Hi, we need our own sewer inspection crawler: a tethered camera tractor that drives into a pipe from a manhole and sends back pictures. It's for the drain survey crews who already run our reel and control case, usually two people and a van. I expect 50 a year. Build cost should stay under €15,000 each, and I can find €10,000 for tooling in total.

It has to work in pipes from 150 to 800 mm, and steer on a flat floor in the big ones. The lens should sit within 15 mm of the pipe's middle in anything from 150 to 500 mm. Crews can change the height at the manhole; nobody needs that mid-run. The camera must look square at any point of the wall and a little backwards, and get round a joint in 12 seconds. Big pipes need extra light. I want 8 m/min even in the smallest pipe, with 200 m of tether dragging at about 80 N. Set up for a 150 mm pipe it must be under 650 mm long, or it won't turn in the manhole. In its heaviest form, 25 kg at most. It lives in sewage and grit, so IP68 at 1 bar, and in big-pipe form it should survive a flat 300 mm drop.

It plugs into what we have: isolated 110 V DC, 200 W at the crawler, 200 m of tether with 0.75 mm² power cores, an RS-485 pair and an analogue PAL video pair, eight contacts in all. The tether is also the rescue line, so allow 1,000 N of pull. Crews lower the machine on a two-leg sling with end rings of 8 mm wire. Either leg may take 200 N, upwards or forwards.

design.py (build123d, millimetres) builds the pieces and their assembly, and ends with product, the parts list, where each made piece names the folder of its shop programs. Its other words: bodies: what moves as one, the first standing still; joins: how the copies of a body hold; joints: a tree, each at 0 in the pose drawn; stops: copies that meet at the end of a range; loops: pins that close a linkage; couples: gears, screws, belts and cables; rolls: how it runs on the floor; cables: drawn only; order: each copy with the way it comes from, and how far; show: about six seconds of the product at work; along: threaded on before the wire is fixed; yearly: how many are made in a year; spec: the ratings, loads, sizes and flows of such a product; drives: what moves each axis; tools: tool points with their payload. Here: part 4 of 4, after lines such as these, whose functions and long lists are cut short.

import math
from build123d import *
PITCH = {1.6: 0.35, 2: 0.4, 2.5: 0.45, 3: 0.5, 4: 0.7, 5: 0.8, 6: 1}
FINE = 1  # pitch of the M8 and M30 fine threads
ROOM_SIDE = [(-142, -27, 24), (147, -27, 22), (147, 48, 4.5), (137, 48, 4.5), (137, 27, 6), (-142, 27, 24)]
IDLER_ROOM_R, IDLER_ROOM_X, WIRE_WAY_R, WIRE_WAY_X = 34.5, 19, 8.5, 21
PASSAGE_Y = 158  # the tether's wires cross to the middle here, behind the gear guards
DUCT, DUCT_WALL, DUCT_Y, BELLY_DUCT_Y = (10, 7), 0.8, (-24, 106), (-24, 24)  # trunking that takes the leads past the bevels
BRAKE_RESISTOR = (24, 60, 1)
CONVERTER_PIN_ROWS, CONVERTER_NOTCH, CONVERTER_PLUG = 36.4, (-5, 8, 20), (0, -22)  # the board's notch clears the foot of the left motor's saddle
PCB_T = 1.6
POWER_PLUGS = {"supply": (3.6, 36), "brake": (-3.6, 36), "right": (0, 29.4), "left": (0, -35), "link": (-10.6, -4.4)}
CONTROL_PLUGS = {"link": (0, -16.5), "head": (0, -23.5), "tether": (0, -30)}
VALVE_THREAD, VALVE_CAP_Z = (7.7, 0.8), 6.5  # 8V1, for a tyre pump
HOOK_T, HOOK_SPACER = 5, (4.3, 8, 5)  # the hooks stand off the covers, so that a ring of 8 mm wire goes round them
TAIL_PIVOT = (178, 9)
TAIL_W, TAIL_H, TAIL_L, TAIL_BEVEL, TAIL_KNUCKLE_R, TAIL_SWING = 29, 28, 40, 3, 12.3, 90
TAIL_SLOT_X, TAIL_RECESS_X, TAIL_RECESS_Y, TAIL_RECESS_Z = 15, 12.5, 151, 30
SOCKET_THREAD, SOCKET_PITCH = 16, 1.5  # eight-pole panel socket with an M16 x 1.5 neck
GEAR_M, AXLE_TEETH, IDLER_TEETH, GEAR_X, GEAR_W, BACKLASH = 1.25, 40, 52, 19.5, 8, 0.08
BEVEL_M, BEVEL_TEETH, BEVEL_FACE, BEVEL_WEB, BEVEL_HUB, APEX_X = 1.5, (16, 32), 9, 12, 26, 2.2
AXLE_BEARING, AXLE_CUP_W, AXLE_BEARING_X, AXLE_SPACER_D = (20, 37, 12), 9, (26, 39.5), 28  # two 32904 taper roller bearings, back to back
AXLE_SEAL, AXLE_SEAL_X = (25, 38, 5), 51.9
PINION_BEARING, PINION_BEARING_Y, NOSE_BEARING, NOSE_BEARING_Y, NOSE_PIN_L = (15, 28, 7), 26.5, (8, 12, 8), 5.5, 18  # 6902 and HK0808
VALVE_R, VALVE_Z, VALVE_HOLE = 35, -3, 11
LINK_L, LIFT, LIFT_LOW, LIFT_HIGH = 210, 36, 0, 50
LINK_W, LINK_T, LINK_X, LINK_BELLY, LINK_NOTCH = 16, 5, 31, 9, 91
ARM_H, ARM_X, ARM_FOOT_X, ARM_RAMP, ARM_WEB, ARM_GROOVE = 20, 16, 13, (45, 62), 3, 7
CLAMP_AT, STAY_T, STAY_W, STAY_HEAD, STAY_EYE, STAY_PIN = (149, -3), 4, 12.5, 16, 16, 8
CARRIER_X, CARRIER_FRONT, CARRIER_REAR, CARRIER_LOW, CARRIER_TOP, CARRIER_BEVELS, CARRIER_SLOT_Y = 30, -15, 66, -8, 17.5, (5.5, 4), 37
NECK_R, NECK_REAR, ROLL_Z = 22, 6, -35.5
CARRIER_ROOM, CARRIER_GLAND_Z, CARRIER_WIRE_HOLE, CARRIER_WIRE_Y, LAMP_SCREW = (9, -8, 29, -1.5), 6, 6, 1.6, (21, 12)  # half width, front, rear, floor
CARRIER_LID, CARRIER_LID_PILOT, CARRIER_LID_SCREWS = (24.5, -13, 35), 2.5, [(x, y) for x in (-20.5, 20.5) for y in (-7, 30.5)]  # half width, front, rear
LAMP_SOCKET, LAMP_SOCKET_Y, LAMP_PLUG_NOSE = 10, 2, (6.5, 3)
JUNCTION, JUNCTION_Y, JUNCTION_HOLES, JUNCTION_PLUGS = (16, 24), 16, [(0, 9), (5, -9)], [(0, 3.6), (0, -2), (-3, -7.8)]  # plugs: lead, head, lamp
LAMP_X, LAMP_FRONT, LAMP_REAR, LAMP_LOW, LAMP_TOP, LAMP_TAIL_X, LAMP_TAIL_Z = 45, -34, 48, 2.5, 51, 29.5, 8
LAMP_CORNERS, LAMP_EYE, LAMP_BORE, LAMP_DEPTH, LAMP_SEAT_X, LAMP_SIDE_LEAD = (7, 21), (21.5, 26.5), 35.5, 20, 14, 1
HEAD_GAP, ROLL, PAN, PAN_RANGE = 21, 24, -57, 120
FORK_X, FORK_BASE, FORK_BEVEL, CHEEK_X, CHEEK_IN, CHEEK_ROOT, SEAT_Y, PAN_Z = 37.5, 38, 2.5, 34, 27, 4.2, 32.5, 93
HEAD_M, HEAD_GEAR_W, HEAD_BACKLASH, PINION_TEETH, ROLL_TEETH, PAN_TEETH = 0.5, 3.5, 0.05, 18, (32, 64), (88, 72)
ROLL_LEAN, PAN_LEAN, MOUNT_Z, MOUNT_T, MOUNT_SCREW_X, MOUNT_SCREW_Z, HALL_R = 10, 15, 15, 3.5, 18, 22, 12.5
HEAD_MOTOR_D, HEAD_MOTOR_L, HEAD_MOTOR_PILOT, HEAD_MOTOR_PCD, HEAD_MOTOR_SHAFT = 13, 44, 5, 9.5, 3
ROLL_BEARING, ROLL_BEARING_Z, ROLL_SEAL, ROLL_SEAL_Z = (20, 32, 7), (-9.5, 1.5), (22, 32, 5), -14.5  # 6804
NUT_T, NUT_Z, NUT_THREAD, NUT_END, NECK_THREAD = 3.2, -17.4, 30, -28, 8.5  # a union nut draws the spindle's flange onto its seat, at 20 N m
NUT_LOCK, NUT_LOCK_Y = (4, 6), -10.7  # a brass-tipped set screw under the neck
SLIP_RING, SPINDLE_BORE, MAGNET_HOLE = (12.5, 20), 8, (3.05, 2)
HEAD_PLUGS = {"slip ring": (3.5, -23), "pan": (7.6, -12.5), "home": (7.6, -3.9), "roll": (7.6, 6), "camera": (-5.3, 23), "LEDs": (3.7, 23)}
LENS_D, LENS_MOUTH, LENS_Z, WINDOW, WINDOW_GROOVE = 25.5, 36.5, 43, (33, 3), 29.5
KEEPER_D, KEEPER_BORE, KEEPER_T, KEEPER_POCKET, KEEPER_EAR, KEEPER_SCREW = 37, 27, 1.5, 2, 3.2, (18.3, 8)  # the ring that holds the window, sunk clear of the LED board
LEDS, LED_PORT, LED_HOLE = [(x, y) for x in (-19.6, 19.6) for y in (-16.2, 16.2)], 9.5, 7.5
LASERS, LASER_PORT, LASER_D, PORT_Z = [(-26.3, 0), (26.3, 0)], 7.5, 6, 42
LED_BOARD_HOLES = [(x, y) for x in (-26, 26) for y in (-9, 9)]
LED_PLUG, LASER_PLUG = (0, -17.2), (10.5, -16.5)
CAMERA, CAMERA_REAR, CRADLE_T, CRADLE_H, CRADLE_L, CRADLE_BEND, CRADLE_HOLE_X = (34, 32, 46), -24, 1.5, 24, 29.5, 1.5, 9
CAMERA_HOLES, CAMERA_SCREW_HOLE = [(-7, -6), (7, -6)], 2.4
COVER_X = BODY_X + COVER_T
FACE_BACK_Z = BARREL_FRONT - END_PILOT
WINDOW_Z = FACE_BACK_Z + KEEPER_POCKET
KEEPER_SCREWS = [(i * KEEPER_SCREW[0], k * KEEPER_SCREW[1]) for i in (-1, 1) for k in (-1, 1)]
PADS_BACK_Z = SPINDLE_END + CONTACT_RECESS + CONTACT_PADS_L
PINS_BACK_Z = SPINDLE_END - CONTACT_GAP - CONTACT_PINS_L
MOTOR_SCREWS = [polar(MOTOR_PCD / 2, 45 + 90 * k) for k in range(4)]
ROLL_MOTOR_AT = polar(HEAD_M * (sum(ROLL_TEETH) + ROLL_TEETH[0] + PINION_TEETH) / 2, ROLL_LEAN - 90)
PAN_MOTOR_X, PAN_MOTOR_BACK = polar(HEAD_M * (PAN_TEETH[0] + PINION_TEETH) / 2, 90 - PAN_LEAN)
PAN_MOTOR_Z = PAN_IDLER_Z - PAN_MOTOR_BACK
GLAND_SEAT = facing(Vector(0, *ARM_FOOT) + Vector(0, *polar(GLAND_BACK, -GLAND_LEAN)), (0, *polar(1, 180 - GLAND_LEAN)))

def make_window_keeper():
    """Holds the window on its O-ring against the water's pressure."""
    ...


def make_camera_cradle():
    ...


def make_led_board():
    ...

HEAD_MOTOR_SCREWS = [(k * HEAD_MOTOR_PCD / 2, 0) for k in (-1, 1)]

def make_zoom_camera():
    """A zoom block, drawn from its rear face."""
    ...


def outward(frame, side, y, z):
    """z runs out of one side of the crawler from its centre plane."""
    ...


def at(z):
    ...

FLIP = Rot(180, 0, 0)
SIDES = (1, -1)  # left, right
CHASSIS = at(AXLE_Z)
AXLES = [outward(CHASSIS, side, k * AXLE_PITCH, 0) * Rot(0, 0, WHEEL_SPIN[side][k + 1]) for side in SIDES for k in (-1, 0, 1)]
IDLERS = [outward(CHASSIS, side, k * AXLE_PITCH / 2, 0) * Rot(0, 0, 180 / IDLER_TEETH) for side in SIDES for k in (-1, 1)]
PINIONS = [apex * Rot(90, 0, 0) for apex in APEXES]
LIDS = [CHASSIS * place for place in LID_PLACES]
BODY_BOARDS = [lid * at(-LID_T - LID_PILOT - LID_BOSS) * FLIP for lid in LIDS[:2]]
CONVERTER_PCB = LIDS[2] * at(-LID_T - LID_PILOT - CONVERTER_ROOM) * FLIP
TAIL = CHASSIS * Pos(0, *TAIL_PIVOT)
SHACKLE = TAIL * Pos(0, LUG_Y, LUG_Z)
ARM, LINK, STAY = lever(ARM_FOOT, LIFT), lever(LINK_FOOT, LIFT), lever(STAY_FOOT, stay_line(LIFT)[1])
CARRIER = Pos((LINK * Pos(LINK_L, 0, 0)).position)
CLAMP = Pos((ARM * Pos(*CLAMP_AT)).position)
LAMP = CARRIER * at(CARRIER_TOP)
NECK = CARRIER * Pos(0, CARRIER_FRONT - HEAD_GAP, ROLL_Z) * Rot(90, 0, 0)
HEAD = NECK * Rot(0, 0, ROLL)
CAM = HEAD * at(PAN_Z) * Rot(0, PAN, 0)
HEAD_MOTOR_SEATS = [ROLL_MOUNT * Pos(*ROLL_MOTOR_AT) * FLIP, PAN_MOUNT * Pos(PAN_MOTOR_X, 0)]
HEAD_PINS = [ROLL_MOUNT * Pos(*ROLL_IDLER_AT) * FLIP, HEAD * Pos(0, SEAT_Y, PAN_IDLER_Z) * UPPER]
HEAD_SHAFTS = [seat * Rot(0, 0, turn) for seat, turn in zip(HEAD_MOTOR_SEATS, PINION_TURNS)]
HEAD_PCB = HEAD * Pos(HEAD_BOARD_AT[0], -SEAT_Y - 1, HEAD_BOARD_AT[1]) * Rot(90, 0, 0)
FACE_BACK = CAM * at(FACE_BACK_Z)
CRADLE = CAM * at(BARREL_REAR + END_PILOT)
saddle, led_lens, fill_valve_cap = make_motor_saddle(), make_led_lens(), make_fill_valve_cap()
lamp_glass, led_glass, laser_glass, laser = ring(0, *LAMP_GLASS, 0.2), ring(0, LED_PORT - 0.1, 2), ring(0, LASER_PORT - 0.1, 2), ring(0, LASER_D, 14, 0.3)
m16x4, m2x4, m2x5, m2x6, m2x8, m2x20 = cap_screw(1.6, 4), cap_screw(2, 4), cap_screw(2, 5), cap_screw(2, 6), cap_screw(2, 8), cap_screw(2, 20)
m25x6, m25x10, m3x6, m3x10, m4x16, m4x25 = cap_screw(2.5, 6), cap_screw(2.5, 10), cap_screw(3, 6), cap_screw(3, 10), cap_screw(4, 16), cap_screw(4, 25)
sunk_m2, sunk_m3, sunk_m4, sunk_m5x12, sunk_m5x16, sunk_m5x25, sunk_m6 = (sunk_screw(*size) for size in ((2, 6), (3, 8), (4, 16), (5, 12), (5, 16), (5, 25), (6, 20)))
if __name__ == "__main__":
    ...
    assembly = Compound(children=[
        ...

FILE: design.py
        CAM * at(WINDOW_Z - KEEPER_T) * make_window_keeper(),  # Window keeper-1
        *[CAM * Pos(*spot, WINDOW_Z - KEEPER_T) * FLIP * sunk_m2 for spot in KEEPER_SCREWS],  # Keeper screw
        *[FACE_BACK * Pos(*spot) * led_lens for spot in LEDS],  # LED lens
        *[CAM * Pos(*spot, PORT_Z) * led_glass for spot in LEDS],  # LED glass
        *[CAM * Pos(*spot, PORT_Z) * laser_glass for spot in LASERS],  # Laser glass
        *[CAM * Pos(*spot, PORT_Z - 14.5) * laser for spot in LASERS],  # Laser
        FACE_BACK * at(-PCB_T) * make_led_board(),  # LED board-1
        *[FACE_BACK * Pos(*spot, -PCB_T) * FLIP * m2x6 for spot in LED_BOARD_HOLES],  # LED board screw
        CRADLE * make_camera_cradle(),  # Camera cradle-1
        *[CRADLE * Pos(side * CRADLE_HOLE_X, 0, CRADLE_T) * m25x6 for side in SIDES],  # Cradle screw
        CAM * at(CAMERA_REAR) * make_zoom_camera(),  # Zoom camera-1
        *[outward(CAM, side, *spot) * at(CAMERA[0] / 2 + CRADLE_T) * m2x4 for side in SIDES for spot in CAMERA_HOLES],  # Camera screw
    ])


# ---------------------------------------------------------------- The product


def named(name, *numbers):
    return [f"{name}-{n}" for n in numbers or (1,)]


def batch(name, k, count):
    """The k-th set of count copies."""
    return named(name, *range((k - 1) * count + 1, k * count + 1))


def spot(frame, *point):
    return [round(v, 3) for v in (frame * Pos(*point or (0, 0, 0))).position]


def way(frame, *direction):
    return [round(v, 5) for v in (frame * Pos(*direction)).position - frame.position]


def made(name, material, finish, *threads):
    return name, {"folder": name.lower().replace(" ", "_"), "material": material, "finish": finish, **({"threads": list(threads)} if threads else {})}


def unit(name, material, finish, grams, *threads, **more):
    return {"bought": name, "material": material, "finish": finish, "grams": grams, **({"threads": list(threads)} if threads else {}), **more}


def thread(male, d, start, end, pitch=None):
    return {"male": male, "d": d, "pitch": pitch or PITCH[d], "from": list(start), "to": list(end)}


def laid_ring(size, grams):
    return unit(f"O-ring {size} x 1.5, NBR 70", "rubber NBR", "black rubber", grams)


def hinge(name, on, frame, axis, **more):
    return {"name": name, "type": "hinge", "on": on, "moves": name, "at": spot(frame), "axis": axis, **more}


def put(copies, direction, travel):
    return {"put": copies, "from": direction, "travel": travel}


def build(name, first, *steps):
    return {"group": name, "steps": [{"put": first}, *steps]}


BRASS, ALU, STAINLESS, DRY_STAINLESS = "brass C360", "aluminium 6061-T6", "stainless steel 316", "stainless steel 303"
GEAR_STEEL = "alloy steel 42CrMo4"  # tempered to 30 HRC as sold; the gears run in grease
AXLE_STEEL = "stainless steel 420"
DRIVE_MOTOR = "planetary gear motor 32 mm, 48 V 80 W, 64:1, 59 rpm, 4.8 Nm, 7.5 Nm peak, with encoder"
HEAD_MOTOR = "planetary gear motor 13 mm, 12 V 1.5 W, 200:1, 24 rpm, 0.2 Nm, with encoder and slip clutch"
SLIP_RING_UNIT, PAN_BEARING_UNIT, AXLE_BEARING_UNIT = "capsule slip ring 12.5 mm, 12 ways, 2 A", "ball bearing 6703-2RS, 17 x 23 x 4", "taper roller bearing 32904, 20 x 37 x 12, C0 17.5 kN, greased"
SEAL_UNIT, CONTACTS_UNIT = "pressure shaft seal {} x {} x {}, two opposed PTFE lips, greased, 10 bar", "spring-contact connector 10 mm, keyed, 8 poles, 2 A, stroke 2 mm, potted"
TUBE_UNIT, SHACKLE_UNIT, BEVEL_UNIT = "inner tube 2.50-4 with bent valve and cap", "D shackle 5 mm, stainless", "bevel gear, module 1.5, 2:1, case-hardened"
FILL_UNIT = "tank valve M8 x 1, with knurled cap and a captive seal under its hexagon"
PIECES = dict([
    *[made(name, BRASS, "brass") for name in ("Body", "Lid", "Arm", "Tail block", "Roll idler", "Pan idler", "Head pinion")],
    *[made(name, ALU, "anodised aluminium") for name in ("Left cover", "Right cover", "Motor bracket", "Rim", "Wheel adapter", "Carrier lid", "Lamp housing", "Lamp bezel", "Roll housing", "Fork", "Cheek cover",
                                                        "Roll mount", "Pan mount", "Barrel", "Faceplate", "Barrel cap")],
    *[made(name, ALU, "aluminium") for name in ("Motor saddle", "Bracket post")],
    made("Carrier", ALU, "anodised aluminium", thread(False, NUT_THREAD, (0, CARRIER_FRONT, ROLL_Z), (0, CARRIER_FRONT + NECK_THREAD, ROLL_Z), FINE)),
    made("Neck nut", STAINLESS, "stainless steel", thread(True, NUT_THREAD, (0, 0, NUT_END), (0, 0, NUT_Z - NUT_T - 1.5 * FINE), FINE)),
    *[made(name, STAINLESS, "stainless steel") for name in ("Left hook", "Right hook", "Link", "Stay", "Arm strip", "Tail trunnion", "Hub", "Clamp collar", "Window keeper")],
    *[made(name, DRY_STAINLESS, "stainless steel") for name in ("Idler pin", "Head idler pin", "Roll gear")],
    *[made(name, AXLE_STEEL, "stainless steel") for name in ("Outer axle", "Middle axle", "Spindle", "Pan gear", "Wire trunnion", "Link pin", "Collar", "Arm sleeve")],
    *[made(name, GEAR_STEEL, "blackened steel") for name in ("Axle gear", "Idler")],
    made("Small tyre", "rubber NR", "black rubber"),
    *[made(name, "aluminium 5052-H32", "aluminium") for name in ("Camera cradle", "Left gear guard", "Right gear guard")],
    *[made(name, "FR4", "green plastic") for name in ("Control board", "Power board", "Converter board", "Head board", "Junction board")],
    *[made(name, "FR4", "white plastic") for name in ("LED board", "Lamp board")],
])
PIECES |= {name: {"bought": size, **({"material": STAINLESS, "finish": "stainless steel"} if size.startswith("ISO") else {})} for size, names in {
    "ISO4762 M1.6x4": ["Head motor screw"], "ISO4762 M2x4": ["Camera screw"], "ISO4762 M2x5": ["Lamp board screw", "Head board screw", "Junction board screw"], "ISO4762 M2x6": ["LED board screw"],
    "ISO4762 M2x8": ["Mount screw"], "ISO4762 M2x20": ["Trunnion screw"], "ISO4762 M2.5x6": ["Board screw", "Cheek screw", "Cradle screw"], "ISO4762 M2.5x10": ["Barrel screw", "Converter board screw"],
    "ISO4762 M3x6": ["Blanking screw"], "ISO4762 M3x10": ["Roll housing screw", "Saddle screw"], "ISO4762 M4x16": ["Cover screw", "Guard screw"], "ISO4762 M4x25": ["Bracket screw"], "ISO4762 M4x30": ["Lamp screw"],
    "ISO4762 M5x55": ["Wheel screw"], "ISO7380 M2.5x6": ["Strip screw"], "ISO7380 M5x10": ["Bezel screw"], "ISO7380 M5x6": ["Arm pivot screw"], "ISO4026 M2x2.5": ["Pinion set screw"],
    "ISO10642 M2x6": ["Keeper screw"], "ISO10642 M3x8": ["Lid screw", "Drive motor screw", "Carrier lid screw"], "ISO10642 M4x16": ["Hook screw"], "ISO10642 M5x12": ["Hub screw", "Gear screw"],
    "ISO10642 M5x16": ["Rim screw"], "ISO10642 M5x25": ["Collar screw"], "ISO10642 M6x20": ["Clamp screw"],
    "ISO2338 1.5x4": ["Roll gear key"], "ISO2338 2.5x8": ["Pan dowel"], "ISO2338 3x6": ["Pan stop pin"], "ISO2338 4x12": ["Cover dowel"], "ISO2338 8x14": ["Stay pin"],
    "MAGNET 3x2": ["Home magnet"], "BEARING 6902": ["Pinion bearing inner", "Pinion bearing outer"], "BEARING 6804": ["Roll bearing inner", "Roll bearing outer"],
    "ORING 11.5x1.5": ["Tail O-ring"], "ORING 15.5x1.5": ["Spindle O-ring"], "ORING 14.5x1.5": ["Trunnion O-ring"], "ORING 28x1.5": ["Window O-ring"], "ORING 35.5x1.5": ["Roll O-ring"],
}.items() for name in names}
PIECES |= {
    "Side O-ring": laid_ring(248, 1.7), "Lid O-ring": laid_ring(74, 0.5), "Carrier O-ring": laid_ring(42, 0.3), "Lamp O-ring": laid_ring(30, 0.2), "Cheek O-ring": laid_ring(92, 0.6), "Barrel O-ring": laid_ring(61, 0.4),
    "Drive motor": unit(DRIVE_MOTOR, "steel", "steel", 440, *[thread(False, 3, (*p, 0), (*p, -5)) for p in MOTOR_SCREWS]),
    "Drive motor shaft": unit(DRIVE_MOTOR, "steel", "steel", 10),
    "Head motor": unit(HEAD_MOTOR, "steel", "steel", 30, *[thread(False, 1.6, (*p, 0), (*p, -3)) for p in HEAD_MOTOR_SCREWS]),
    "Head motor shaft": unit(HEAD_MOTOR, "steel", "steel", 1),
    "Bevel wheel": unit(BEVEL_UNIT + ", 32 teeth, hexagon bore 14", "case-hardening steel 16MnCr5", "blackened steel", 72),
    "Bevel pinion": unit(BEVEL_UNIT + ", 16 teeth, hub 15, D bore 8 x 7", "case-hardening steel 16MnCr5", "blackened steel", 27),
    "Pinion pin": unit("hardened dowel pin 8 m6 x 18, steel, ISO 8734", "bearing steel 100Cr6", "steel", 7),
    "Needle bearing": unit("drawn cup needle bearing HK0808, 8 x 12 x 8", "bearing steel 100Cr6", "steel", 2.7),
    "Axle bearing inner": unit(AXLE_BEARING_UNIT, "bearing steel 100Cr6", "steel", 37),
    "Axle bearing outer": unit(AXLE_BEARING_UNIT, "bearing steel 100Cr6", "steel", 19),
    "Axle spacer": unit("shim ring DIN 988 20 x 28 x 1.5, picked to leave the bearings no end play", "spring steel", "steel", 3.5),
    "Spindle circlip": unit("shaft circlip DIN 471 20 x 1.2, groove 19 x 1.3", "spring steel", "blackened steel", 1.3, flexible=True),
    "Neck nut lock": unit("set screw M4 x 6 with a brass tip, stainless", STAINLESS, "stainless steel", 0.5, thread(True, NUT_LOCK[0], (0, 0, 0), (0, 0, -NUT_LOCK[1]))),
    "Axle seal circlip": unit("bore circlip DIN 472 38 x 1.5, groove 40 x 1.6, stainless", "stainless spring steel 301", "stainless steel", 3.7, flexible=True),
    "Roll seal circlip": unit("bore circlip DIN 472 32 x 1.2, groove 33.7 x 1.3, stainless", "stainless spring steel 301", "stainless steel", 2.2, flexible=True),
    "Axle seal": unit(SEAL_UNIT.format(*AXLE_SEAL), "PTFE", "dark grey plastic", 9),
    "Roll seal": unit(SEAL_UNIT.format(*ROLL_SEAL), "PTFE", "dark grey plastic", 6),
    "Pan seal": unit("X-ring 17.17 x 1.78, NBR 80, greased", "rubber NBR", "black rubber", 0.2),
    "Pan back-up ring": unit("PTFE washer 17 x 20 x 0.5", "PTFE", "white plastic", 0.1),
    "Pan magnet": unit("ring magnet 20 x 15 x 3, magnetised across, neodymium", "steel", "chrome", 3.1),
    "Glass gasket": unit("flat gasket 35.5 x 40 x 1.5, EPDM", "rubber EPDM", "black rubber", 0.5),
    "Hook spacer": unit("round spacer M4 x 5, plain, outside 8, stainless", STAINLESS, "stainless steel", 1.4),
    "Guard spacer": unit("aluminium round spacer M4 x 10, plain, outside 8", ALU, "aluminium", 1),
    "Cable duct": unit("self-adhesive mini trunking 10 x 7, cut to 130", "PVC", "white plastic", 4.5),
    "Belly duct": unit("self-adhesive mini trunking 10 x 7, cut to 48", "PVC", "white plastic", 1.7),
    "Converter board spacer": unit("aluminium round spacer M2.5 x 4, plain, outside 5", ALU, "aluminium", 0.15),
    "Tether converter": unit("isolated DC-DC converter module, 3623 package, 43 to 154 V in, 48 V 5 A out, 92 percent", "PBT-GF30", "black plastic", 24),
    "Brake resistor": unit("planar thick-film resistor 15 ohm, 200 W on a heat sink, 60 x 24, with leads", "steel", "blue paint", 12),
    "Idler bush": unit("sintered bronze bush 10 x 14 x 8", "sintered bronze", "bronze", 4),
    **dict.fromkeys(("Link bush", "Arm bush"), unit("flanged composite bush 8 x 10 x 5.5, flange 15, bronze back and PTFE", "phosphor bronze", "bronze", 2)),
    "Hub washer": unit("countersunk washer 14.8 x 3 for M5, stainless", STAINLESS, "stainless steel", 2.8),
    "Gear washer": unit("countersunk washer 20 x 3 for M5, stainless", STAINLESS, "stainless steel", 6.2),
    **dict.fromkeys(("Head board spacer", "Junction board spacer"), unit("nylon washer 2.2 x 5 x 1", "PA6", "white plastic", 0.02)),
    "Tyre": unit("pneumatic tyre 2.50-4, 220 x 65, 75 kg", "rubber NR", "black rubber", 520),
    "Inner tube": unit(TUBE_UNIT, "rubber", "black rubber", 115),
    "Tyre valve": unit(TUBE_UNIT, BRASS, "chrome", 14, thread(True, 6.4, (VALVE_R, 0, 22), (VALVE_R, 0, 30), 0.8)),
    "Valve cap": unit(TUBE_UNIT, "PP", "black plastic", 1, thread(False, 6.4, (0, 0, 0), (0, 0, 9), 0.8)),
    "Fill valve": unit(FILL_UNIT, BRASS, "stainless steel", 6.5, thread(True, 8, (0, 0, 0), (0, 0, -5), FINE), thread(True, VALVE_THREAD[0], (0, 0, 4), (0, 0, 12), VALVE_THREAD[1])),
    "Fill valve cap": unit(FILL_UNIT, BRASS, "blackened steel", 2, thread(False, VALVE_THREAD[0], (0, 0, 0), (0, 0, 5.5), VALVE_THREAD[1])),
    "Gland": unit("brass cable gland M8 x 1, for 3 to 5 mm, IP68, with a captive seal under its hexagon", BRASS, "chrome", 6, thread(True, 8, (0, 0, 0), (0, 0, -5), FINE)),
    "Tether socket": unit("circular panel socket, keyed, 8 shrouded pin contacts, 125 V 5 A, M16 x 1.5, IP68, potted, with a captive seal under its hexagon", STAINLESS, "stainless steel", 22, thread(True, SOCKET_THREAD, (0, 0, 0), (0, 0, -10), SOCKET_PITCH)),
    "Shackle": unit(SHACKLE_UNIT, STAINLESS, "stainless steel", 11, thread(False, 5, (-9.5, 0, 0), (-4.5, 0, 0))),
    "Shackle pin": unit(SHACKLE_UNIT, STAINLESS, "stainless steel", 4, thread(True, 5, (0, 0, -9.5), (0, 0, -4.5))),
    "Head contact pads": unit(CONTACTS_UNIT + ", pad half", "PBT-GF30", "black plastic", 0.7),
    "Head contact pins": unit(CONTACTS_UNIT + ", pin half", "PBT-GF30", "black plastic", 0.7),
    "Lamp socket": unit("flush socket 10 mm, keyed, 2 poles, 3 A, IP68 unmated", BRASS, "chrome", 3),
    "Lamp plug": unit("cable plug 8.5 mm, keyed, 2 poles, 3 A", "PA6", "black plastic", 1),
    "Slip ring": unit(SLIP_RING_UNIT, "PC", "black plastic", 6),
    "Slip ring rotor": unit(SLIP_RING_UNIT, "PC", "black plastic", 1),
    "Home switch": unit("Hall switch, 4 mm barrel, 3 to 5 V", BRASS, "black plastic", 0.3),
    "Pan bearing inner": unit(PAN_BEARING_UNIT, "bearing steel 100Cr6", "steel", 1.4),
    "Pan bearing outer": unit(PAN_BEARING_UNIT, "bearing steel 100Cr6", "steel", 2.6),
    "Zoom camera": unit("colour zoom camera block, 10 x, PAL, 12 V 2 W", "PC", "black plastic", 85,
                        *[thread(False, 2, (side * CAMERA[0] / 2, y, z - CAMERA_REAR), (side * (CAMERA[0] / 2 - 4), y, z - CAMERA_REAR)) for side in SIDES for y, z in CAMERA_HOLES]),
    "Laser": unit("laser module 6 x 14, 650 nm, 1 mW, 5 V", BRASS, "brass", 2),
    "Lens window": unit("sapphire window 33 x 3", "glass", "clear", 10),
    "Lamp glass": unit("toughened glass disc 40 x 3", "glass", "clear", 9.4),
    "LED glass": unit("glass disc 9.4 x 2", "glass", "clear", 0.35),
    "LED lens": unit("collimator lens 7.4 x 5.5 for a 3535 LED, 50 degrees", "PC", "clear", 0.15),
    "Laser glass": unit("glass disc 7.4 x 2", "glass", "clear", 0.2),
}

SIDE_NAMES = ("left", "right")
AXLE_NAMES = [f"{side} {place} axle" for side in SIDE_NAMES for place in ("front", "middle", "rear")]
IDLER_NAMES = [f"{side} {place} idler" for side in SIDE_NAMES for place in ("front", "rear")]
WHEEL_OF = {1: 1, 3: 2, 4: 3, 6: 4}  # the large wheel on each outer axle
ACROSS, RAISING, TOP, BOTTOM = [1, 0, 0], [-1, 0, 0], [0, 0, 1], [0, 0, -1]
FORWARD, BACKWARD, CHEEK_UP, CHEEK_DOWN = way(HEAD, 0, 0, 1), way(HEAD, 0, 0, -1), way(HEAD, 0, 1, 0), way(HEAD, 0, -1, 0)
LENS_WAY, CAP_WAY = way(CAM, 0, 0, 1), way(CAM, 0, 0, -1)


def shaft_of(k):
    return f"Outer axle-{WHEEL_OF[k]}" if k in WHEEL_OF else f"Middle axle-{k // 3 + 1}"


def axle_body(k):
    copies = [shaft_of(k), *batch("Axle bearing inner", k, 2), *[f"{name}-{k}" for name in ("Axle gear", "Axle spacer", "Gear washer", "Gear screw", "Hub", "Small tyre", "Hub washer", "Hub screw")]]
    if k not in WHEEL_OF:
        return copies + named("Bevel wheel", k // 3 + 1)
    n = WHEEL_OF[k]
    return copies + [f"{name}-{n}" for name in ("Wheel adapter", "Rim", "Tyre", "Inner tube", "Tyre valve", "Valve cap")] + batch("Rim screw", n, 4) + batch("Wheel screw", n, 2)


def bearing(name, *numbers):
    return named(name + " outer", *numbers) + named(name + " inner", *numbers)


BODIES = {
    "chassis": ["Body-1"],
    **{name: axle_body(k) for k, name in enumerate(AXLE_NAMES, 1)},
    **{name: [f"Idler-{k}", f"Idler bush-{k}"] for k, name in enumerate(IDLER_NAMES, 1)},
    **{f"{side} pinion": [f"{name}-{k}" for name in ("Drive motor shaft", "Bevel pinion", "Pinion pin", "Pinion bearing inner")] for k, side in enumerate(SIDE_NAMES, 1)},
    "tail": ["Tail block-1", "Tether socket-1"],
    "shackle": ["Shackle-1", "Shackle pin-1"],
    "lift": ["Arm-1", "Arm strip-1", *batch("Strip screw", 1, 6), *batch("Arm sleeve", 1, 4), *batch("Arm pivot screw", 1, 4), *named("Clamp collar", 1, 2), *named("Clamp screw", 1, 2)],
    **{f"{side} link": [f"Link-{k}", *named("Link bush", k, k + 2)] for k, side in enumerate(SIDE_NAMES, 1)},
    **{f"{side} stay": [f"Stay-{k}"] for k, side in enumerate(SIDE_NAMES, 1)},
    "carrier": ["Carrier-1", "Gland-2", *named("Arm bush", 3, 4), "Junction board-1", "Lamp housing-1", "Lamp O-ring-1", "Lamp bezel-1", *batch("Bezel screw", 1, 3), *batch("Lamp board screw", 1, 4),
                *[f"{name}-{k}" for name in ("Collar", "Collar screw", "Blanking screw", "Junction board spacer", "Junction board screw", "Lamp screw", "Lamp board", "Lamp glass", "Roll bearing inner") for k in (1, 2)],
                "Spindle-1", "Spindle O-ring-1", "Spindle circlip-1", "Neck nut-1", "Neck nut lock-1", "Roll gear-1", "Roll gear key-1", "Head contact pads-1", "Head contact pins-1", "Home magnet-1", "Slip ring-1",
                "Carrier lid-1", "Carrier O-ring-1", "Lamp socket-1", "Lamp plug-1", *batch("Carrier lid screw", 1, 4), *batch("Glass gasket", 1, 4)],
    "head roll": ["Fork-1", "Roll housing-1", "Roll seal-1", "Roll seal circlip-1", "Roll O-ring-1", "Slip ring rotor-1", "Fill valve-2", "Fill valve cap-2", "Roll mount-1", "Pan mount-1", "Home switch-1", "Pan stop pin-1", "Head board-1",
                  *batch("Cheek screw", 1, 16), *[copy for name in ("Roll housing screw", "Mount screw", "Head motor screw") for copy in batch(name, 1, 4)],
                  *[f"{name}-{k}" for name in ("Roll bearing outer", "Pan bearing outer", "Pan seal", "Cheek cover", "Cheek O-ring", "Head motor", "Head idler pin", "Head board spacer", "Head board screw") for k in (1, 2)]],
    "roll idler": ["Roll idler-1"],
    "pan idler": ["Pan idler-1"],
    **{f"{axis} pinion": [f"{name}-{k}" for name in ("Head motor shaft", "Head pinion", "Pinion set screw")] for k, axis in enumerate(("roll", "pan"), 1)},
    "pan": ["Barrel-1", "Faceplate-1", "Barrel cap-1", "Pan gear-1", "Wire trunnion-1", "Pan magnet-1", "Lens window-1", "Window O-ring-1", "Window keeper-1", "LED board-1", "Camera cradle-1", "Zoom camera-1", *batch("Barrel screw", 1, 8),
            *[copy for name in ("Trunnion screw", "Keeper screw", "LED lens", "LED glass", "LED board screw", "Camera screw") for copy in batch(name, 1, 4)],
            *[f"{name}-{k}" for name in ("Pan bearing inner", "Pan back-up ring", "Pan dowel", "Trunnion O-ring", "Barrel O-ring", "Laser", "Laser glass", "Cradle screw") for k in (1, 2)]],
}

COVERS = ("Left cover-1", "Right cover-1")
PRESSED = [
    *[(copy, COVERS[k - 1]) for k in (1, 2) for copy in batch("Axle bearing outer", k, 6) + batch("Axle seal", k, 3) + batch("Idler pin", k, 2)],
    *[(copy, shaft_of(k)) for k in range(1, 7) for copy in batch("Axle bearing inner", k, 2)],
    *[(f"Idler bush-{k}", f"Idler-{k}") for k in range(1, 5)],
    *[(f"{name}-{k}", f"{seat}-{k}") for k in (1, 2) for name, seat in (("Pinion bearing outer", "Motor bracket"), ("Needle bearing", "Motor bracket"), ("Pinion bearing inner", "Bevel pinion"), ("Pinion pin", "Bevel pinion"))],
    *[(copy, "Body-1") for copy in batch("Cover dowel", 1, 4) + [f"{name}-{k}" for name in ("Tail trunnion", "Link pin", "Stay pin", "Arm bush") for k in (1, 2)]],
    *[(copy, f"Link-{k}") for k in (1, 2) for copy in named("Link bush", k, k + 2)],
    *[(copy, "Carrier-1") for copy in named("Arm bush", 3, 4)],
    *[(copy, "Arm-1") for copy in batch("Arm sleeve", 1, 4)],
    *[(f"{ring}-{k}", seat) for k in (1, 2) for ring, seat in (("Roll bearing inner", "Spindle-1"), ("Roll bearing outer", "Roll housing-1"))],
    ("Pan bearing inner-1", "Pan gear-1"), ("Pan bearing inner-2", "Wire trunnion-1"), ("Roll seal-1", "Roll housing-1"), ("Roll gear-1", "Spindle-1"), ("Lamp plug-1", "Lamp socket-1"),
    ("Head idler pin-1", "Roll mount-1"), ("Head idler pin-2", "Fork-1"), ("Pan stop pin-1", "Fork-1"), ("Pan dowel-1", "Pan gear-1"), ("Pan dowel-2", "Pan gear-1"),
]
GLUED = [("Home magnet-1", "Roll gear-1"), ("Roll gear key-1", "Spindle-1"), ("Slip ring-1", "Spindle-1"), ("Home switch-1", "Roll mount-1"), ("Pan magnet-1", "Wire trunnion-1"),
         ("Head contact pads-1", "Spindle-1"), ("Head contact pins-1", "Carrier-1"), ("Lamp socket-1", "Carrier lid-1"), ("Cable duct-1", "Body-1"), ("Belly duct-1", "Body-1"),
         ("Brake resistor-1", "Lid-2"), ("Tether converter-1", "Lid-3"),  # both with thermal adhesive
         *[(copy, "Fork-1") for copy in named("Pan bearing outer", 1, 2)],  # a sliding fit with a retaining compound of medium strength, so that no press works through the balls
         *[(copy, "Faceplate-1") for copy in batch("LED glass", 1, 4) + named("Laser glass", 1, 2) + named("Laser", 1, 2)],
         *[(f"Tyre valve-{n}", f"Inner tube-{n}") for n in WHEEL_OF.values()]]  # the valves come vulcanised into their tubes

JOINTS = [
    *[hinge(name, "chassis", place * at(AXLE_BEARING_X[1]), ACROSS) for name, place in zip(AXLE_NAMES, AXLES)],
    *[hinge(name, "chassis", place * at(GEAR_X + GEAR_W / 2), ACROSS) for name, place in zip(IDLER_NAMES, IDLERS)],
    *[hinge(f"{side} pinion", "chassis", place * at(PINION_BEARING_Y), [0, 1, 0]) for side, place in zip(SIDE_NAMES, PINIONS)],
    hinge("tail", "chassis", TAIL, ACROSS, range=[0, TAIL_SWING], holds_by="load"),
    hinge("shackle", "tail", SHACKLE, ACROSS, slack=True),
    hinge("lift", "chassis", ARM, RAISING, range=[LIFT_LOW - LIFT, LIFT_HIGH - LIFT], holds_by=["Clamp collar-1", "Stay-1"]),
    hinge("carrier", "lift", ARM * Pos(LINK_L, 0, 0), ACROSS),
    *[hinge(f"{name} link", "chassis", LINK * at(-side * (LINK_X + LINK_T / 2)), RAISING) for name, side in zip(SIDE_NAMES, SIDES)],
    *[hinge(f"{name} stay", "chassis", STAY * at(-side * (ARM_X + STAY_T / 2)), RAISING) for name, side in zip(SIDE_NAMES, SIDES)],
    hinge("head roll", "carrier", HEAD, FORWARD),
    hinge("roll idler", "head roll", HEAD_PINS[0], FORWARD),
    hinge("roll pinion", "head roll", HEAD_MOTOR_SEATS[0], FORWARD),
    hinge("pan", "head roll", CAM, CHEEK_UP, range=[-PAN_RANGE - PAN, PAN_RANGE - PAN]),
    hinge("pan idler", "head roll", HEAD_PINS[1], CHEEK_UP),
    hinge("pan pinion", "head roll", HEAD_MOTOR_SEATS[1], CHEEK_UP),
]


def gears(follows, drive, ratio, *between):
    return {"follows": follows, "drive": drive, "ratio": ratio, "between": list(between)}


def side_train(k):
    """The motor turns the middle axle through the bevel pair; an idler passes the drive on to each outer axle."""
    (front, middle, rear), (ahead, behind), down = AXLE_NAMES[3 * k - 3:3 * k], IDLER_NAMES[2 * k - 2:2 * k], -AXLE_TEETH / IDLER_TEETH
    wheels, idlers = batch("Axle gear", k, 3), batch("Idler", k, 2)
    return [gears(ahead, front, down, idlers[0], wheels[0]), gears(middle, ahead, 1 / down, wheels[1], idlers[0]), gears(behind, middle, down, idlers[1], wheels[1]),
            gears(rear, behind, 1 / down, wheels[2], idlers[1]), gears(f"{SIDE_NAMES[k - 1]} pinion", middle, BEVEL_TEETH[1] / BEVEL_TEETH[0], f"Bevel pinion-{k}", f"Bevel wheel-{k}")]


def side_drive(k):
    """One side cover with its axles, gears, guard and motor, built on the bench."""
    side, axles, idlers = SIDES[k - 1], range(3 * k - 2, 3 * k + 1), (2 * k - 1, 2 * k)
    out, inside, motor_side, apex_side = [side, 0, 0], [-side, 0, 0], [0, -side, 0], [0, side, 0]

    def clamp(*numbers):
        return [put(named("Gear washer", *numbers), inside, 6), put(named("Gear screw", *numbers), inside, 14)]

    steps = [put(bearing("Axle bearing", *[2 * n - 1 for n in axles]), inside, 12), put(named("Axle spacer", *axles), out, 25), put(bearing("Axle bearing", *[2 * n for n in axles]), out, 22),
             put([shaft_of(n) for n in axles], out, 47), put(named("Axle seal", *axles), out, 19), put(named("Axle seal circlip", *axles), out, 12), put(named("Axle gear", *axles), inside, 16), *clamp(*axles[::2])]
    for n in idlers:
        steps += [build(f"idler {n}", named("Idler", n), put(named("Idler bush", n), out, 10), put(named("Idler pin", n), inside, 18)), put([f"@idler {n}"], inside, 20)]
    return build(f"{SIDE_NAMES[k - 1]} drive", [COVERS[k - 1]], *steps, put(batch("Bracket post", k, 2) + batch("Guard spacer", k, 2) + batch("Guard spacer", k + 2, 2), inside, 14),
                 put([f"{SIDE_NAMES[k - 1].title()} gear guard-1"], inside, 14), put(batch("Guard screw", k, 2), inside, 18), put(named("Bevel wheel", k), inside, 12), *clamp(axles[1]),
                 build(f"pinion {k}", named("Bevel pinion", k), put(named("Pinion pin", k), apex_side, 10), put(bearing("Pinion bearing", k), motor_side, 10)),
                 build(f"saddle {k}", named("Motor saddle", k), put([f"Drive motor-{k}", f"Drive motor shaft-{k}"], motor_side, 72), put(batch("Drive motor screw", k, 4), apex_side, 10)),
                 build(f"motor {k}", named("Motor bracket", k), put(named("Needle bearing", k), apex_side, 10), put([f"@pinion {k}"], motor_side, 31), put([f"@saddle {k}"], motor_side, 13),
                       put(batch("Saddle screw", k, 2), motor_side, 12)),
                 put([f"@motor {k}"], inside, 30), put(batch("Bracket screw", k, 2) + batch("Bracket screw", k + 2, 2), inside, 28))


def wheel_steps(k):
    out, inside = [1 if k < 4 else -1, 0, 0], [-1 if k < 4 else 1, 0, 0]
    steps = [build(f"small wheel {k}", named("Hub", k), put(named("Small tyre", k), out, 25)), put([f"@small wheel {k}"], out, 30), put(named("Hub washer", k), out, 5), put(named("Hub screw", k), out, 14)]
    if k not in WHEEL_OF:
        return steps
    n = WHEEL_OF[k]
    return steps + [
        build(f"tyre {n}", [f"Inner tube-{n}", f"Tyre valve-{n}", f"Valve cap-{n}"], {"put": named("Tyre", n), "in_place": "opened"}),
        build(f"large wheel {n}", [f"@tyre {n}"], put(named("Rim", n), out, 80), put(named("Wheel adapter", n), inside, 20), put(batch("Rim screw", n, 4), inside, 18)),
        put([f"@large wheel {n}"], out, 10), put(batch("Wheel screw", n, 2), out, 58)]


def both_sides(name, first, travel):
    return [put(named(name, first + k), [side, 0, 0], travel) for k, side in enumerate(SIDES)]


def lid_steps(k, *copies):
    """One lid, with what lies on it in rising order."""
    out, inside = way(LIDS[k - 1], 0, 0, 1), way(LIDS[k - 1], 0, 0, -1)
    return [build(f"lid {k}", named("Lid", k), *[put(layer, inside, 12) for layer in copies]),
            put(named("Lid O-ring", k), out, 6), put([f"@lid {k}"], out, 25), put(batch("Lid screw", k, 6), out, 10)]


def head_drive(k, mount, out, behind):
    return [named(mount), put([f"Head motor-{k}", f"Head motor shaft-{k}"], behind, 14), put(batch("Head motor screw", k, 2), out, 6), put(named("Head pinion", k), out, 10),
            put(named("Pinion set screw", k), way(HEAD_SHAFTS[k - 1], 1, 0, 0), 4)]


AHEAD, BEHIND = [0, -1, 0], [0, 1, 0]
# The camera's and the LEDs' leads are fed through the wire trunnion and plugged in while the barrel's front is still open.
CAMERA_STEPS = build(
    "camera", ["Barrel-1"],
    build("cap", ["Barrel cap-1"], put(["Camera cradle-1"], LENS_WAY, 5), put(named("Cradle screw", 1, 2), LENS_WAY, 8), put(["Zoom camera-1"], LENS_WAY, 30),
          *[put(batch("Camera screw", k, 2), way(CAM, side, 0, 0), 6) for k, side in enumerate(SIDES, 1)]),
    put(["Barrel O-ring-2"], CAP_WAY, 5), put(["@cap"], CAP_WAY, 72), put(batch("Barrel screw", 2, 4), CAP_WAY, 15),
    put(["Trunnion O-ring-1"], CHEEK_UP, 6), put(["Trunnion O-ring-2"], CHEEK_DOWN, 6))
FACE_STEPS = build(
    "face", ["Faceplate-1"], put(["Window O-ring-1"], CAP_WAY, 9), put(["Lens window-1"], CAP_WAY, 7), put(["Window keeper-1"], CAP_WAY, 4), put(batch("Keeper screw", 1, 4), CAP_WAY, 8),
    put(batch("LED glass", 1, 4) + named("Laser glass", 1, 2), LENS_WAY, 12), put(batch("LED lens", 1, 4) + named("Laser", 1, 2), CAP_WAY, 8), put(["LED board-1"], CAP_WAY, 12), put(batch("LED board screw", 1, 4), CAP_WAY, 8))
# The spindle is pressed into the rear roll bearing against a sleeve through the housing's open front; the front bearing follows, pressed by both rings at once.
# Each pan bearing is pressed onto its trunnion on the bench, and slides into the fork with it.
HEAD_STEPS = build(
    "head", ["Fork-1"],
    build("neck", ["Roll housing-1"], put(bearing("Roll bearing", 1), BACKWARD, 18), put(["Roll seal-1"], BACKWARD, 10), put(["Roll seal circlip-1"], BACKWARD, 5),
          build("spindle", ["Spindle-1"], put(["Neck nut-1"], FORWARD, 44), put(["Spindle O-ring-1"], BACKWARD, 6)), put(["@spindle"], BACKWARD, 33),
          put(bearing("Roll bearing", 2), FORWARD, 14), put(["Spindle circlip-1"], FORWARD, 7), put(["Roll gear-1"], FORWARD, 6), put(["Roll gear key-1"], FORWARD, 6),
          put(["Roll O-ring-1"], FORWARD, 14), put(["Home magnet-1"], FORWARD, 4), put(["Slip ring-1", "Slip ring rotor-1"], FORWARD, 22), put(["Head contact pads-1"], BACKWARD, 6)),
    put(["@neck"], BACKWARD, 22), put(batch("Roll housing screw", 1, 4), BACKWARD, 15), put(["Fill valve-2", "Fill valve cap-2"], way(HEAD, -1, 0, 0), 16),
    build("roll drive", *head_drive(1, "Roll mount", BACKWARD, FORWARD), put(["Roll idler-1"], BACKWARD, 10), put(["Head idler pin-1"], BACKWARD, 10), put(["Home switch-1"], FORWARD, 6)),
    put(["@roll drive"], CHEEK_DOWN, 40), put(named("Mount screw", 1, 2), CHEEK_DOWN, 12),
    build("pan drive", *head_drive(2, "Pan mount", CHEEK_UP, CHEEK_DOWN)), put(["@pan drive"], CHEEK_UP, 52), put(named("Mount screw", 3, 4), CHEEK_UP, 10),
    put(["Pan stop pin-1"], CHEEK_UP, 6), put(["Pan seal-1"], CHEEK_UP, 7), put(["Pan back-up ring-1"], CHEEK_UP, 7), CAMERA_STEPS, put(["@camera"], FORWARD, 90),
    build("pan gear", ["Pan gear-1"], put(bearing("Pan bearing", 1), CHEEK_DOWN, 12), put(named("Pan dowel", 1, 2), CHEEK_DOWN, 6)),
    put(["@pan gear"], CHEEK_UP, 19), put(named("Trunnion screw", 1, 2), CHEEK_UP, 22), put(["Pan idler-1"], CHEEK_UP, 10), put(["Head idler pin-2"], CHEEK_UP, 10),
    put(["Pan seal-2"], CHEEK_DOWN, 7), put(["Pan back-up ring-2"], CHEEK_DOWN, 7), build("wire trunnion", ["Wire trunnion-1"], put(bearing("Pan bearing", 2), CHEEK_UP, 12)),
    put(["@wire trunnion"], CHEEK_DOWN, 14), put(named("Trunnion screw", 3, 4), CHEEK_DOWN, 22), put(["Pan magnet-1"], CHEEK_DOWN, 7),
    put(named("Head board spacer", 1, 2), CHEEK_DOWN, 4), put(["Head board-1"], CHEEK_DOWN, 10), put(named("Head board screw", 1, 2), CHEEK_DOWN, 8),
    put(["Barrel O-ring-1"], LENS_WAY, 5), FACE_STEPS, put(["@face"], LENS_WAY, 15), put(batch("Barrel screw", 1, 4), LENS_WAY, 20),
    *[step for k, out in ((1, CHEEK_UP), (2, CHEEK_DOWN)) for step in (put(named("Cheek O-ring", k), out, 14), put(named("Cheek cover", k), out, 14), put(batch("Cheek screw", k, 8), out, 16))])
LAMP_STEPS = build(
    "lamp", ["Lamp housing-1"], put(named("Lamp board", 1, 2), AHEAD, 25), put(batch("Lamp board screw", 1, 4), AHEAD, 28), put(named("Glass gasket", 1, 2), AHEAD, 8),
    put(named("Lamp glass", 1, 2), AHEAD, 6), put(named("Glass gasket", 3, 4), AHEAD, 4), put(["Lamp bezel-1"], AHEAD, 5), put(batch("Bezel screw", 1, 3), AHEAD, 12), put(["Lamp O-ring-1"], BOTTOM, 5))
ORDER = [
    {"put": ["Body-1"]}, put(["Gland-1"], way(GLAND_SEAT, 0, 0, 1), 20), put(["Fill valve-1", "Fill valve cap-1"], TOP, 25), put(["Cable duct-1", "Belly duct-1"], ACROSS, 35),
    put(["Tail block-1"], BEHIND, 35),
    *[step for k, side in enumerate(SIDES, 1) for step in (build(f"trunnion {k}", named("Tail trunnion", k), *[put([copy], [-side, 0, 0], 13) for copy in batch("Tail O-ring", k, 2)]),
                                                        put([f"@trunnion {k}"], [side, 0, 0], 22))],
    put(["Tether socket-1"], BEHIND, 14), put(["Shackle-1"], BEHIND, 15), put(["Shackle pin-1"], ACROSS, 22),
    *[{"put": named("Arm bush", k), "path": [[-9 * side, 0, 0], [0, 0, 30]]} for k, side in enumerate(SIDES, 1)],
    build("arm", ["Arm-1"], put(["Arm strip-1"], way(ARM, 0, -1, 0), 5), put(batch("Strip screw", 1, 6), way(ARM, 0, -1, 0), 8)), put(["@arm"], TOP, 40),
    *both_sides("Arm sleeve", 1, 26), *both_sides("Arm pivot screw", 1, 12),
    put(named("Stay", 1, 2), TOP, 40), *both_sides("Stay pin", 1, 16), *both_sides("Clamp collar", 1, 10), *both_sides("Clamp screw", 1, 22),
    build("carrier", ["Carrier-1"], put(["Head contact pins-1", "Blanking screw-2"], AHEAD, 18), put(["Gland-2"], BEHIND, 35), put(["Blanking screw-1"], ACROSS, 12),
          *[{"put": named("Arm bush", k), "path": [[-9 * side, 0, 0], [0, 30, 0]]} for k, side in enumerate(SIDES, 3)],
          put(named("Junction board spacer", 1, 2), TOP, 21), put(["Junction board-1"], TOP, 21), put(named("Junction board screw", 1, 2), TOP, 24),
          build("carrier lid", ["Carrier lid-1"], put(["Lamp socket-1"], BOTTOM, 8)), put(["Carrier O-ring-1"], TOP, 5), put(["@carrier lid"], TOP, 10), put(batch("Carrier lid screw", 1, 4), TOP, 10),
          LAMP_STEPS, put(["Lamp plug-1"], TOP, 6), put(["@lamp"], TOP, 14), put(named("Lamp screw", 1, 2), BOTTOM, 36)),
    put(["@carrier"], way(ARM, 1, 0, 0), 40), *both_sides("Arm sleeve", 3, 26), *both_sides("Arm pivot screw", 3, 12), *both_sides("Link pin", 1, 10),
    *[step for k, side in enumerate(SIDES, 1) for step in (build(f"link {k}", named("Link", k), put(named("Link bush", k, k + 2), [-side, 0, 0], 8)), put([f"@link {k}"], [side, 0, 0], 10))],
    *both_sides("Collar", 1, 17), *both_sides("Collar screw", 1, 27),
    *[step for k, out in enumerate(([1, 0, 0], [-1, 0, 0]), 1) for step in (
        put(batch("Cover dowel", k, 2), out, 8), put(named("Side O-ring", k), out, 12), side_drive(k), put([f"@{SIDE_NAMES[k - 1]} drive"], out, 55), put(batch("Cover screw", k, 8), out, 22),
        put(batch("Hook spacer", k, 2), out, 6), put([("Left hook-1", "Right hook-1")[k - 1]], out, 6), put(batch("Hook screw", k, 2), out, 18))],
    *lid_steps(3, ["Tether converter-1", *batch("Converter board spacer", 1, 4)], ["Converter board-1"], batch("Converter board screw", 1, 4)),
    *lid_steps(2, ["Brake resistor-1"], ["Power board-1"], batch("Board screw", 2, 4)), *lid_steps(1, ["Control board-1"], batch("Board screw", 1, 4)),
    HEAD_STEPS, put(["@head"], AHEAD, 20), put(["Neck nut lock-1"], BOTTOM, 9),
    *[step for k in (2, 5, 1, 3, 4, 6) for step in wheel_steps(k)],
]


def lead(d, finish, *runs):
    """A cable from corner to corner, bent at a little over three diameters; a run is (body, frame, corners ...)."""
    corners = [(body, (frame * Pos(*point)).position) for body, frame, *points in runs for point in points]
    legs = [(b - a).normalized() for (_, a), (_, b) in zip(corners, corners[1:])]
    through = [(*corners[0], legs[0])]
    for (before, _), (body, corner), into, out in zip(corners, corners[1:], legs, legs[1:]):
        reach = max(3.15 * d * math.tan(math.radians(into.get_angle(out)) / 2), 2 * d * (before != body), 0.5)
        through += [(before, corner - into * reach, into), (body, corner + out * reach, out)]
    return {"d": d, "finish": finish, "through": [[body, [round(v, 2) for v in point], [round(v, 3) for v in along]] for body, point, along in through + [(*corners[-1], legs[-1])]]}


def tail_wire(side, z, finish, *on):
    """From the tether's socket through one hollow trunnion, the wire way and the cross passage into the bay behind the motors."""
    way_x, passage = side * (WIRE_WAY_X + 4.5), PASSAGE_Y - 5 - TAIL_PIVOT[0]
    return lead(1.4, finish, ("tail", TAIL, (0, TAIL_L - 8, z), (0, 0, z)), ("chassis", TAIL, (side * TAIL_SLOT_X, 0, z), (way_x, 0, z), (way_x, passage, z), (side * (5 - z), passage, z)), ("chassis", CHASSIS, *on))


def on_board(frame, plug, height, dx=0, dy=0):
    return tuple((frame * Pos(plug[0] + dx, plug[1] + dy, PCB_T + height)).position)


def on_power(name, height, dx=0):
    return on_board(CHASSIS.inverse() * BODY_BOARDS[1], POWER_PLUGS[name], height, dx)


def belly_run(pole, lane, layer):
    """Corners from beneath the right motor, over the power board and through the belly duct to a pole of the converter board's plug."""
    x, plug = 11.5 + 1.7 * lane, CHASSIS.inverse() * CONVERTER_PCB
    return [(x, 66, -16.5 + layer), (x, 47, -22 + layer), (x, 38, -22 + layer), *[(0.3 + 2.5 * lane, y, layer - DUCT_Z) for y in (27, -27)],
            *[on_board(plug, CONVERTER_PLUG, 2.2, 4.5 - 3 * pole, dy) for dy in (-17, -5.5)]]


def on_control(name, dx=0):
    return on_board(CHASSIS.inverse() * BODY_BOARDS[0], CONTROL_PLUGS[name], GH_PLUG_H, dx)


def head_plug(name, dy=0):
    """The last corners of a flat lead that comes along under the cheek cover and drops into a plug of the head board."""
    return [on_board(HEAD.inverse() * HEAD_PCB, HEAD_PLUGS[name], SH_PLUG_H + rise, dy=dy) for rise in (2.8, 0)]


def head_edge_plug(name, *steps, dx=0):
    """Corners in line with a plug that lies at the head board's edge."""
    return [on_board(HEAD.inverse() * HEAD_PCB, HEAD_PLUGS[name], 1.5, dx, dy) for dy in steps]


SH_PLUG_H, GH_PLUG_H, PH_PLUG_H = 6.3, 7.3, 8  # mated
DUCT_Z = -ROOM_SIDE[0][1] - DUCT[1] / 2
LED_PLUG_Z, JUNCTION_Z = FACE_BACK_Z - PCB_T - SH_PLUG_H, CARRIER_ROOM[3] + 1 + PCB_T + SH_PLUG_H
LEAD_PLUG, HEAD_PLUG, LAMP_PLUG = [(x, JUNCTION_Y + y) for x, y in JUNCTION_PLUGS]
RED, BLACK, GREY, BLUE, BROWN, WHITE = (f"{colour} plastic" for colour in ("red", "black", "grey", "blue", "brown", "white"))
CABLES = [
    tail_wire(1, -1, BROWN, (6, 143, 3), (8, 143, -12), (13.2, 128, -17.5), *belly_run(3, 1, -1)),
    tail_wire(1, 1, WHITE, (4, 142, 5), (10, 142, -9.5), (13.2, 128, -15.5), *belly_run(2, 1, 1)),
    *[lead(1.4, finish, ("chassis", CHASSIS, on_power("supply", 3.4, dx), (POWER_PLUGS["supply"][0] + dx, y, -25.7), (11.5, y, layer - 16.5), *belly_run(pole, 0, layer)))
      for finish, dx, y, pole, layer in ((RED, 1.3, 121, 0, -1), (BLACK, -1.3, 124, 1, 1))],
    tail_wire(-1, -1, BLUE, (-5, 143, 13), (-3, 137, DUCT_Z - 1), (0, 118, DUCT_Z - 1), (0, -27, DUCT_Z - 1), (-1, -36, 20), on_control("tether", -1.3)),
    tail_wire(-1, 1, GREY, (-3, 145, 15), (-1.5, 139, DUCT_Z + 1), (0, 118, DUCT_Z + 1), (0, -27, DUCT_Z + 1), (1, -36, 20), on_control("tether", 1.8)),
    lead(2.5, GREY, ("chassis", CHASSIS, on_power("link", GH_PLUG_H), (-4, 82, -18.5), (-4, 114, -18.5), (-8, 128, -20), (-10, 143, -10), (-10, 143, 20), (-2.5, 116, DUCT_Z), (-2.5, -26, DUCT_Z), (-6, -36, 20.2), (-6, -51, 19),
                     on_control("link", -5))),
    lead(2.5, BLACK, ("chassis", CHASSIS, (-5, -135, -12), (-10, -129, -15.5), (-10, -62, -15.5), (-10, -47, -21), (-8.5, -36, -21), (-2.7, -27, -DUCT_Z), (-2.7, 27, -DUCT_Z),
                      on_power("left", PH_PLUG_H))),
    lead(2.5, BLACK, ("chassis", CHASSIS, (5, 135, -12), (10, 131, -17.5), (8, 116, -19), on_power("right", PH_PLUG_H, 4))),
    *[lead(1.2, finish, ("chassis", BODY_BOARDS[1], (x + k, BRAKE_RESISTOR[1] / 2, -2.8), (x + k, 42, -2.8), (x + k, 42, PCB_T + 3.4), (x + k, y, PCB_T + 3.4)))
      for x, y in [POWER_PLUGS["brake"]] for k, finish in ((-1.3, BLACK), (1.3, RED))],
    lead(2.5, BLACK, ("chassis", CHASSIS, on_control("head", 4), (5.5, -44, 19.6), (5, -34, 20.2), (2.5, -26, DUCT_Z), (2.5, 112, DUCT_Z), (0, 143.5, DUCT_Z), (0, 143.5, 41.3)), ("chassis", CHASSIS * GLAND_SEAT, (0, 0, 0))),
    lead(5, "black rubber", ("chassis", CHASSIS * GLAND_SEAT, (0, 0, 0)), ("lift", ARM, (0, 0, 0)), ("carrier", ARM, (LINK_L, 0, 0)), ("carrier", CARRIER, (0, CARRIER_SLOT_Y + 11, CARRIER_GLAND_Z), (0, CARRIER_ROOM[2] + 3, CARRIER_GLAND_Z))),
    lead(1, GREY, ("carrier", CARRIER, (0, CARRIER_ROOM[2] + 3, CARRIER_GLAND_Z), (0, CARRIER_ROOM[2] - 2, CARRIER_GLAND_Z), (0, 24.5, 12), (*LEAD_PLUG, 12), (*LEAD_PLUG, JUNCTION_Z))),
    *[lead(0.8, finish, ("carrier", CARRIER, (LAMP_PLUG[0] + k, LAMP_PLUG[1], JUNCTION_Z), (LAMP_PLUG[0] + k, LAMP_PLUG[1], 10.7), (k - 1.5, LAMP_SOCKET_Y, 10.7)),
           ("carrier", LAMP, (k - 1.5, LAMP_SOCKET_Y, -CARRIER_LID_PILOT - 1))) for k, finish in ((-0.5, BLACK), (0.5, RED))],
    *[lead(1, finish, ("carrier", LAMP, (side, LAMP_SOCKET_Y + k, LAMP_LOW + 9), (side, LAMP_SOCKET_Y + k, 18), (side * 9, 1 + k, LAMP_EYE[1] + k), (side * LAMP_EYE[0], -4, LAMP_EYE[1] + k),
                       (side * LAMP_EYE[0], LAMP_FRONT + LAMP_DEPTH - 0.5, LAMP_EYE[1] + k))) for side in SIDES for k, finish in ((-0.5, RED), (0.5, BLACK))],
    lead(0.8, GREY, ("carrier", CARRIER, (*HEAD_PLUG, JUNCTION_Z), (*HEAD_PLUG, 12), (1.5, 2.8, 12), (0, 2.8, -6), (0, 4.15, ROLL_Z)), ("carrier", NECK, (0, 0, PINS_BACK_Z))),
    lead(2.5, GREY, ("carrier", NECK, (0, 0, PADS_BACK_Z), (0, 0, MOUNT_Z - 1 - SLIP_RING[1]))),
    lead(1, GREY, ("head roll", HEAD, (0, 0, MOUNT_Z + MOUNT_T), (-5, -3, 27), (-9, -22, 22), *head_edge_plug("slip ring", -9, -3))),
    lead(0.8, BLACK, ("head roll", HEAD, (PAN_MOTOR_X, SEAT_Y - MOUNT_T - HEAD_MOTOR_L, PAN_MOTOR_Z), (PAN_MOTOR_X, -22, PAN_MOTOR_Z), (-3, -27, 24), (-3, -44.2, 24), *head_plug("pan"))),
    lead(0.8, BLACK, ("head roll", HEAD, (*ROLL_MOTOR_AT, MOUNT_Z + MOUNT_T + HEAD_MOTOR_L), (*ROLL_MOTOR_AT, 66.5), (2, -44.2, 66), *head_plug("roll"))),
    *[lead(0.7, finish, ("head roll", HEAD, (-0.8 * k, -HALL_R, MOUNT_Z + 4), (-2 - 0.8 * k, -HALL_R, 23), (-4.5 - 0.8 * k, -28, 21), (-5.8 - 0.8 * k, -44.2, 21), (-5.8 - 0.8 * k, -44.2, 44), *head_plug("home", k)))
      for k, finish in enumerate((RED, BLUE, BLACK), -1)],
    *[lead(d, finish, ("head roll", HEAD, *head_edge_plug(name, 3, 6.5, dx=k), (bend + k, -41.8, 87.5), (x + k, -41.8, PAN_Z)), ("pan", CAM, (x + k, -32, 0), (x + k, -18.7, 0), *end))
      for d, finish, name, bend, x, k, end in ((1, GREY, "camera", -9, -1, 0, [(0, -18.7, -14), (0, -CAMERA[1] / 2, -20)]),
                                               *[(0.8, finish, "LEDs", -4, 0.6, k, [(k, -18.7, 23), (LED_PLUG[0] + k, LED_PLUG[1], LED_PLUG_Z)]) for k, finish in ((-0.5, RED), (0.5, BLACK))])],
    *[lead(0.8, finish, ("pan", CAM, (x + k, 0, PORT_Z - 14.5), (x + k, 0, 24), (0.88 * x + k, -12, 24), (plug + k, LASER_PLUG[1] - k, 24), (plug + k, LASER_PLUG[1], LED_PLUG_Z)))
      for x, _ in LASERS for plug in [math.copysign(LASER_PLUG[0], x)] for k, finish in ((-0.5, RED), (0.5, BLACK))],
]

product = {
    "name": "Sewer inspection crawler",
    "yearly": 50,
    "pieces": PIECES,
    "bodies": BODIES,
    "joins": [*[[*pair, "press"] for pair in PRESSED], *[[*pair, "glue"] for pair in GLUED], *[[f"Small tyre-{k}", f"Hub-{k}", "overmould"] for k in range(1, 7)]],
    "joints": JOINTS,
    "loops": [*[{"between": [f"{name} link", "carrier"], "at": spot(CARRIER, side * (LINK_X + LINK_T / 2), 0, 0), "axis": ACROSS} for name, side in zip(SIDE_NAMES, SIDES)],
              *[{"between": [f"{name} stay", "lift"], "type": "slot", "at": spot(CLAMP, side * (ARM_X + STAY_T / 2), 0, 0), "axis": ACROSS, "along": way(STAY, 1, 0, 0)} for name, side in zip(SIDE_NAMES, SIDES)]],
    "stops": [{"joint": "lift", "at": LIFT_LOW - LIFT, "between": ["Link-1", "Left cover-1"]}, {"joint": "lift", "at": LIFT_HIGH - LIFT, "between": ["Clamp collar-1", "Stay-1"]},
              *[{"joint": "tail", "at": end, "between": ["Tail block-1", "Body-1"]} for end in (0, TAIL_SWING)]],
    "couples": [*side_train(1), *side_train(2),
                gears("roll idler", "head roll", ROLL_TEETH[1] / ROLL_TEETH[0], "Roll idler-1", "Roll gear-1"), gears("roll pinion", "roll idler", -ROLL_TEETH[0] / PINION_TEETH, "Head pinion-1", "Roll idler-1"),
                gears("pan idler", "pan", -PAN_TEETH[1] / PAN_TEETH[0], "Pan idler-1", "Pan gear-1"), gears("pan pinion", "pan idler", -PAN_TEETH[0] / PINION_TEETH, "Head pinion-2", "Pan idler-1")],
    # Each motor turns its middle axle; all three axles of a side turn alike, and the train is listed from the front one, which carries a large wheel
    "drives": [*[{"joint": f"{side} front axle", "by": [f"Drive motor-{k}", f"Drive motor shaft-{k}"], "rated": 9, "peak": 14, "speed": 177} for k, side in enumerate(SIDE_NAMES, 1)],
               {"joint": "head roll", "by": ["Head motor-1", "Head motor shaft-1"], "rated": 0.6, "peak": 0.9, "speed": 40},
               {"joint": "pan", "by": ["Head motor-2", "Head motor shaft-2"], "rated": 0.65, "peak": 1, "speed": 36}],
    "rolls": {"along": AHEAD, "wheels": [[AXLE_NAMES[k - 1], f"Tyre-{n}"] for k, n in WHEEL_OF.items()]},
    "tools": [{"on": "Lens window-1", "at": spot(CAM, 0, 0, LENS_Z), "payload_kg": 0}],
    # Rails: 110 V 2.5 A, isolated, from the control case. The case's stop button cuts it, and with it all drives.
    #   200 m of tether with 0.75 mm2 cores are 9.3 ohm: 128 W of rated load leave 96 V at the crawler, and its most, 200 W, leave 89 V; on 300 m, 88 and 70 V.
    #   The socket's eight poles: 110 V (brown) and its return (white) to the converter board; RS-485 and its ground (blue), balanced video and its screen (grey) to the control board.
    #   48 V 5 A from the tether converter on the front belly lid, which takes 43 to 154 V behind a 4 A fuse, by the red and black pair to the power board.
    #   The power board has 100 V bridges with a 2 A fuse each, and a 75 V converter with a 1 A fuse. Its chopper switches the brake resistor on the rear belly lid in at 53.3 V and out at 51.4 V,
    #   by a 2.5 V reference. The resistor then takes 3.5 A, more than the 3.2 A of both motors at their limit.
    #   12 V 2 A from that converter, by the grey link to the control board. There two resetting fuses of 1.5 A feed the head's switch and the lamp's dimmer, both off after a reset, by the lift's lead to the junction board;
    #   from its plugs to the lamp's socket, and to head connector, slip ring, head board, camera and LED board.
    #   5 V 0.1 A on the power and LED boards for encoders, current limits and lasers; 3.3 V 0.1 A on the control and head boards.
    # Drive motors, 1.05 A rated: a MOSFET bridge each on the power board, whose own comparator holds it to 1.6 A, by their black leads, which carry the encoders too.
    #   There are no brakes: the motors hold on their encoders. Without power the bridges stay open, and the crawler can be wound back on its tether while the resistor takes what the motors give.
    # Roll and pan motors, 0.15 A rated and 0.5 A stalled: the DRV8848 on the head board, by their black leads with the encoders; the roll's home switch by its three wires; the head board reads the pan's angle off the ring magnet.
    # Camera LEDs, 4 x 350 mA, and lasers: each switched on its own on the LED board, by the red and black leads. Inclinometer on the control board; a 30 bar pressure sensor on it and on the head board.
    "cables": CABLES,
    # Screws go in with thread lock, but for the clamp, lamp and wheel screws and the neck nut with its lock, which the crew turns. The boards are conformally coated.
    # The lift's lead is made up with both glands on it; its SH plugs pass the glands' tapped holes end on.
    "order": ORDER,
    "show": [{"light": True, "seconds": 0.3}, {"move": {"pan": -PAN, "head roll": -ROLL, "lift": -22}, "seconds": 1.5}, {"move": {"roll": 300}, "seconds": 1.8},
             {"move": {"lift": 10, "pan": 90 - PAN}, "seconds": 1.5}, {"move": {"head roll": 360 - ROLL}, "seconds": 2.5}, {"move": {"pan": -PAN, "tail": 60}, "seconds": 1}],
    "spec": {"grams": 20000, "volts": 110, "watts": 200, "ip": 68,
             "loads": [{"in": "Body-1", "bar": 1}, {"on": "Shackle-1", "newtons": 1000, "way": BEHIND},
                       *[{"on": f"{side} hook-1", "newtons": 200, "way": pull, "at": spot(CHASSIS, k * (COVER_X + HOOK_SPACER[2] + HOOK_T / 2), *seat)}
                         for side, k in zip(("Left", "Right"), SIDES) for pull, seat in ((AHEAD, (-61.5, 40)), (TOP, (-57, 44)))]]},
}
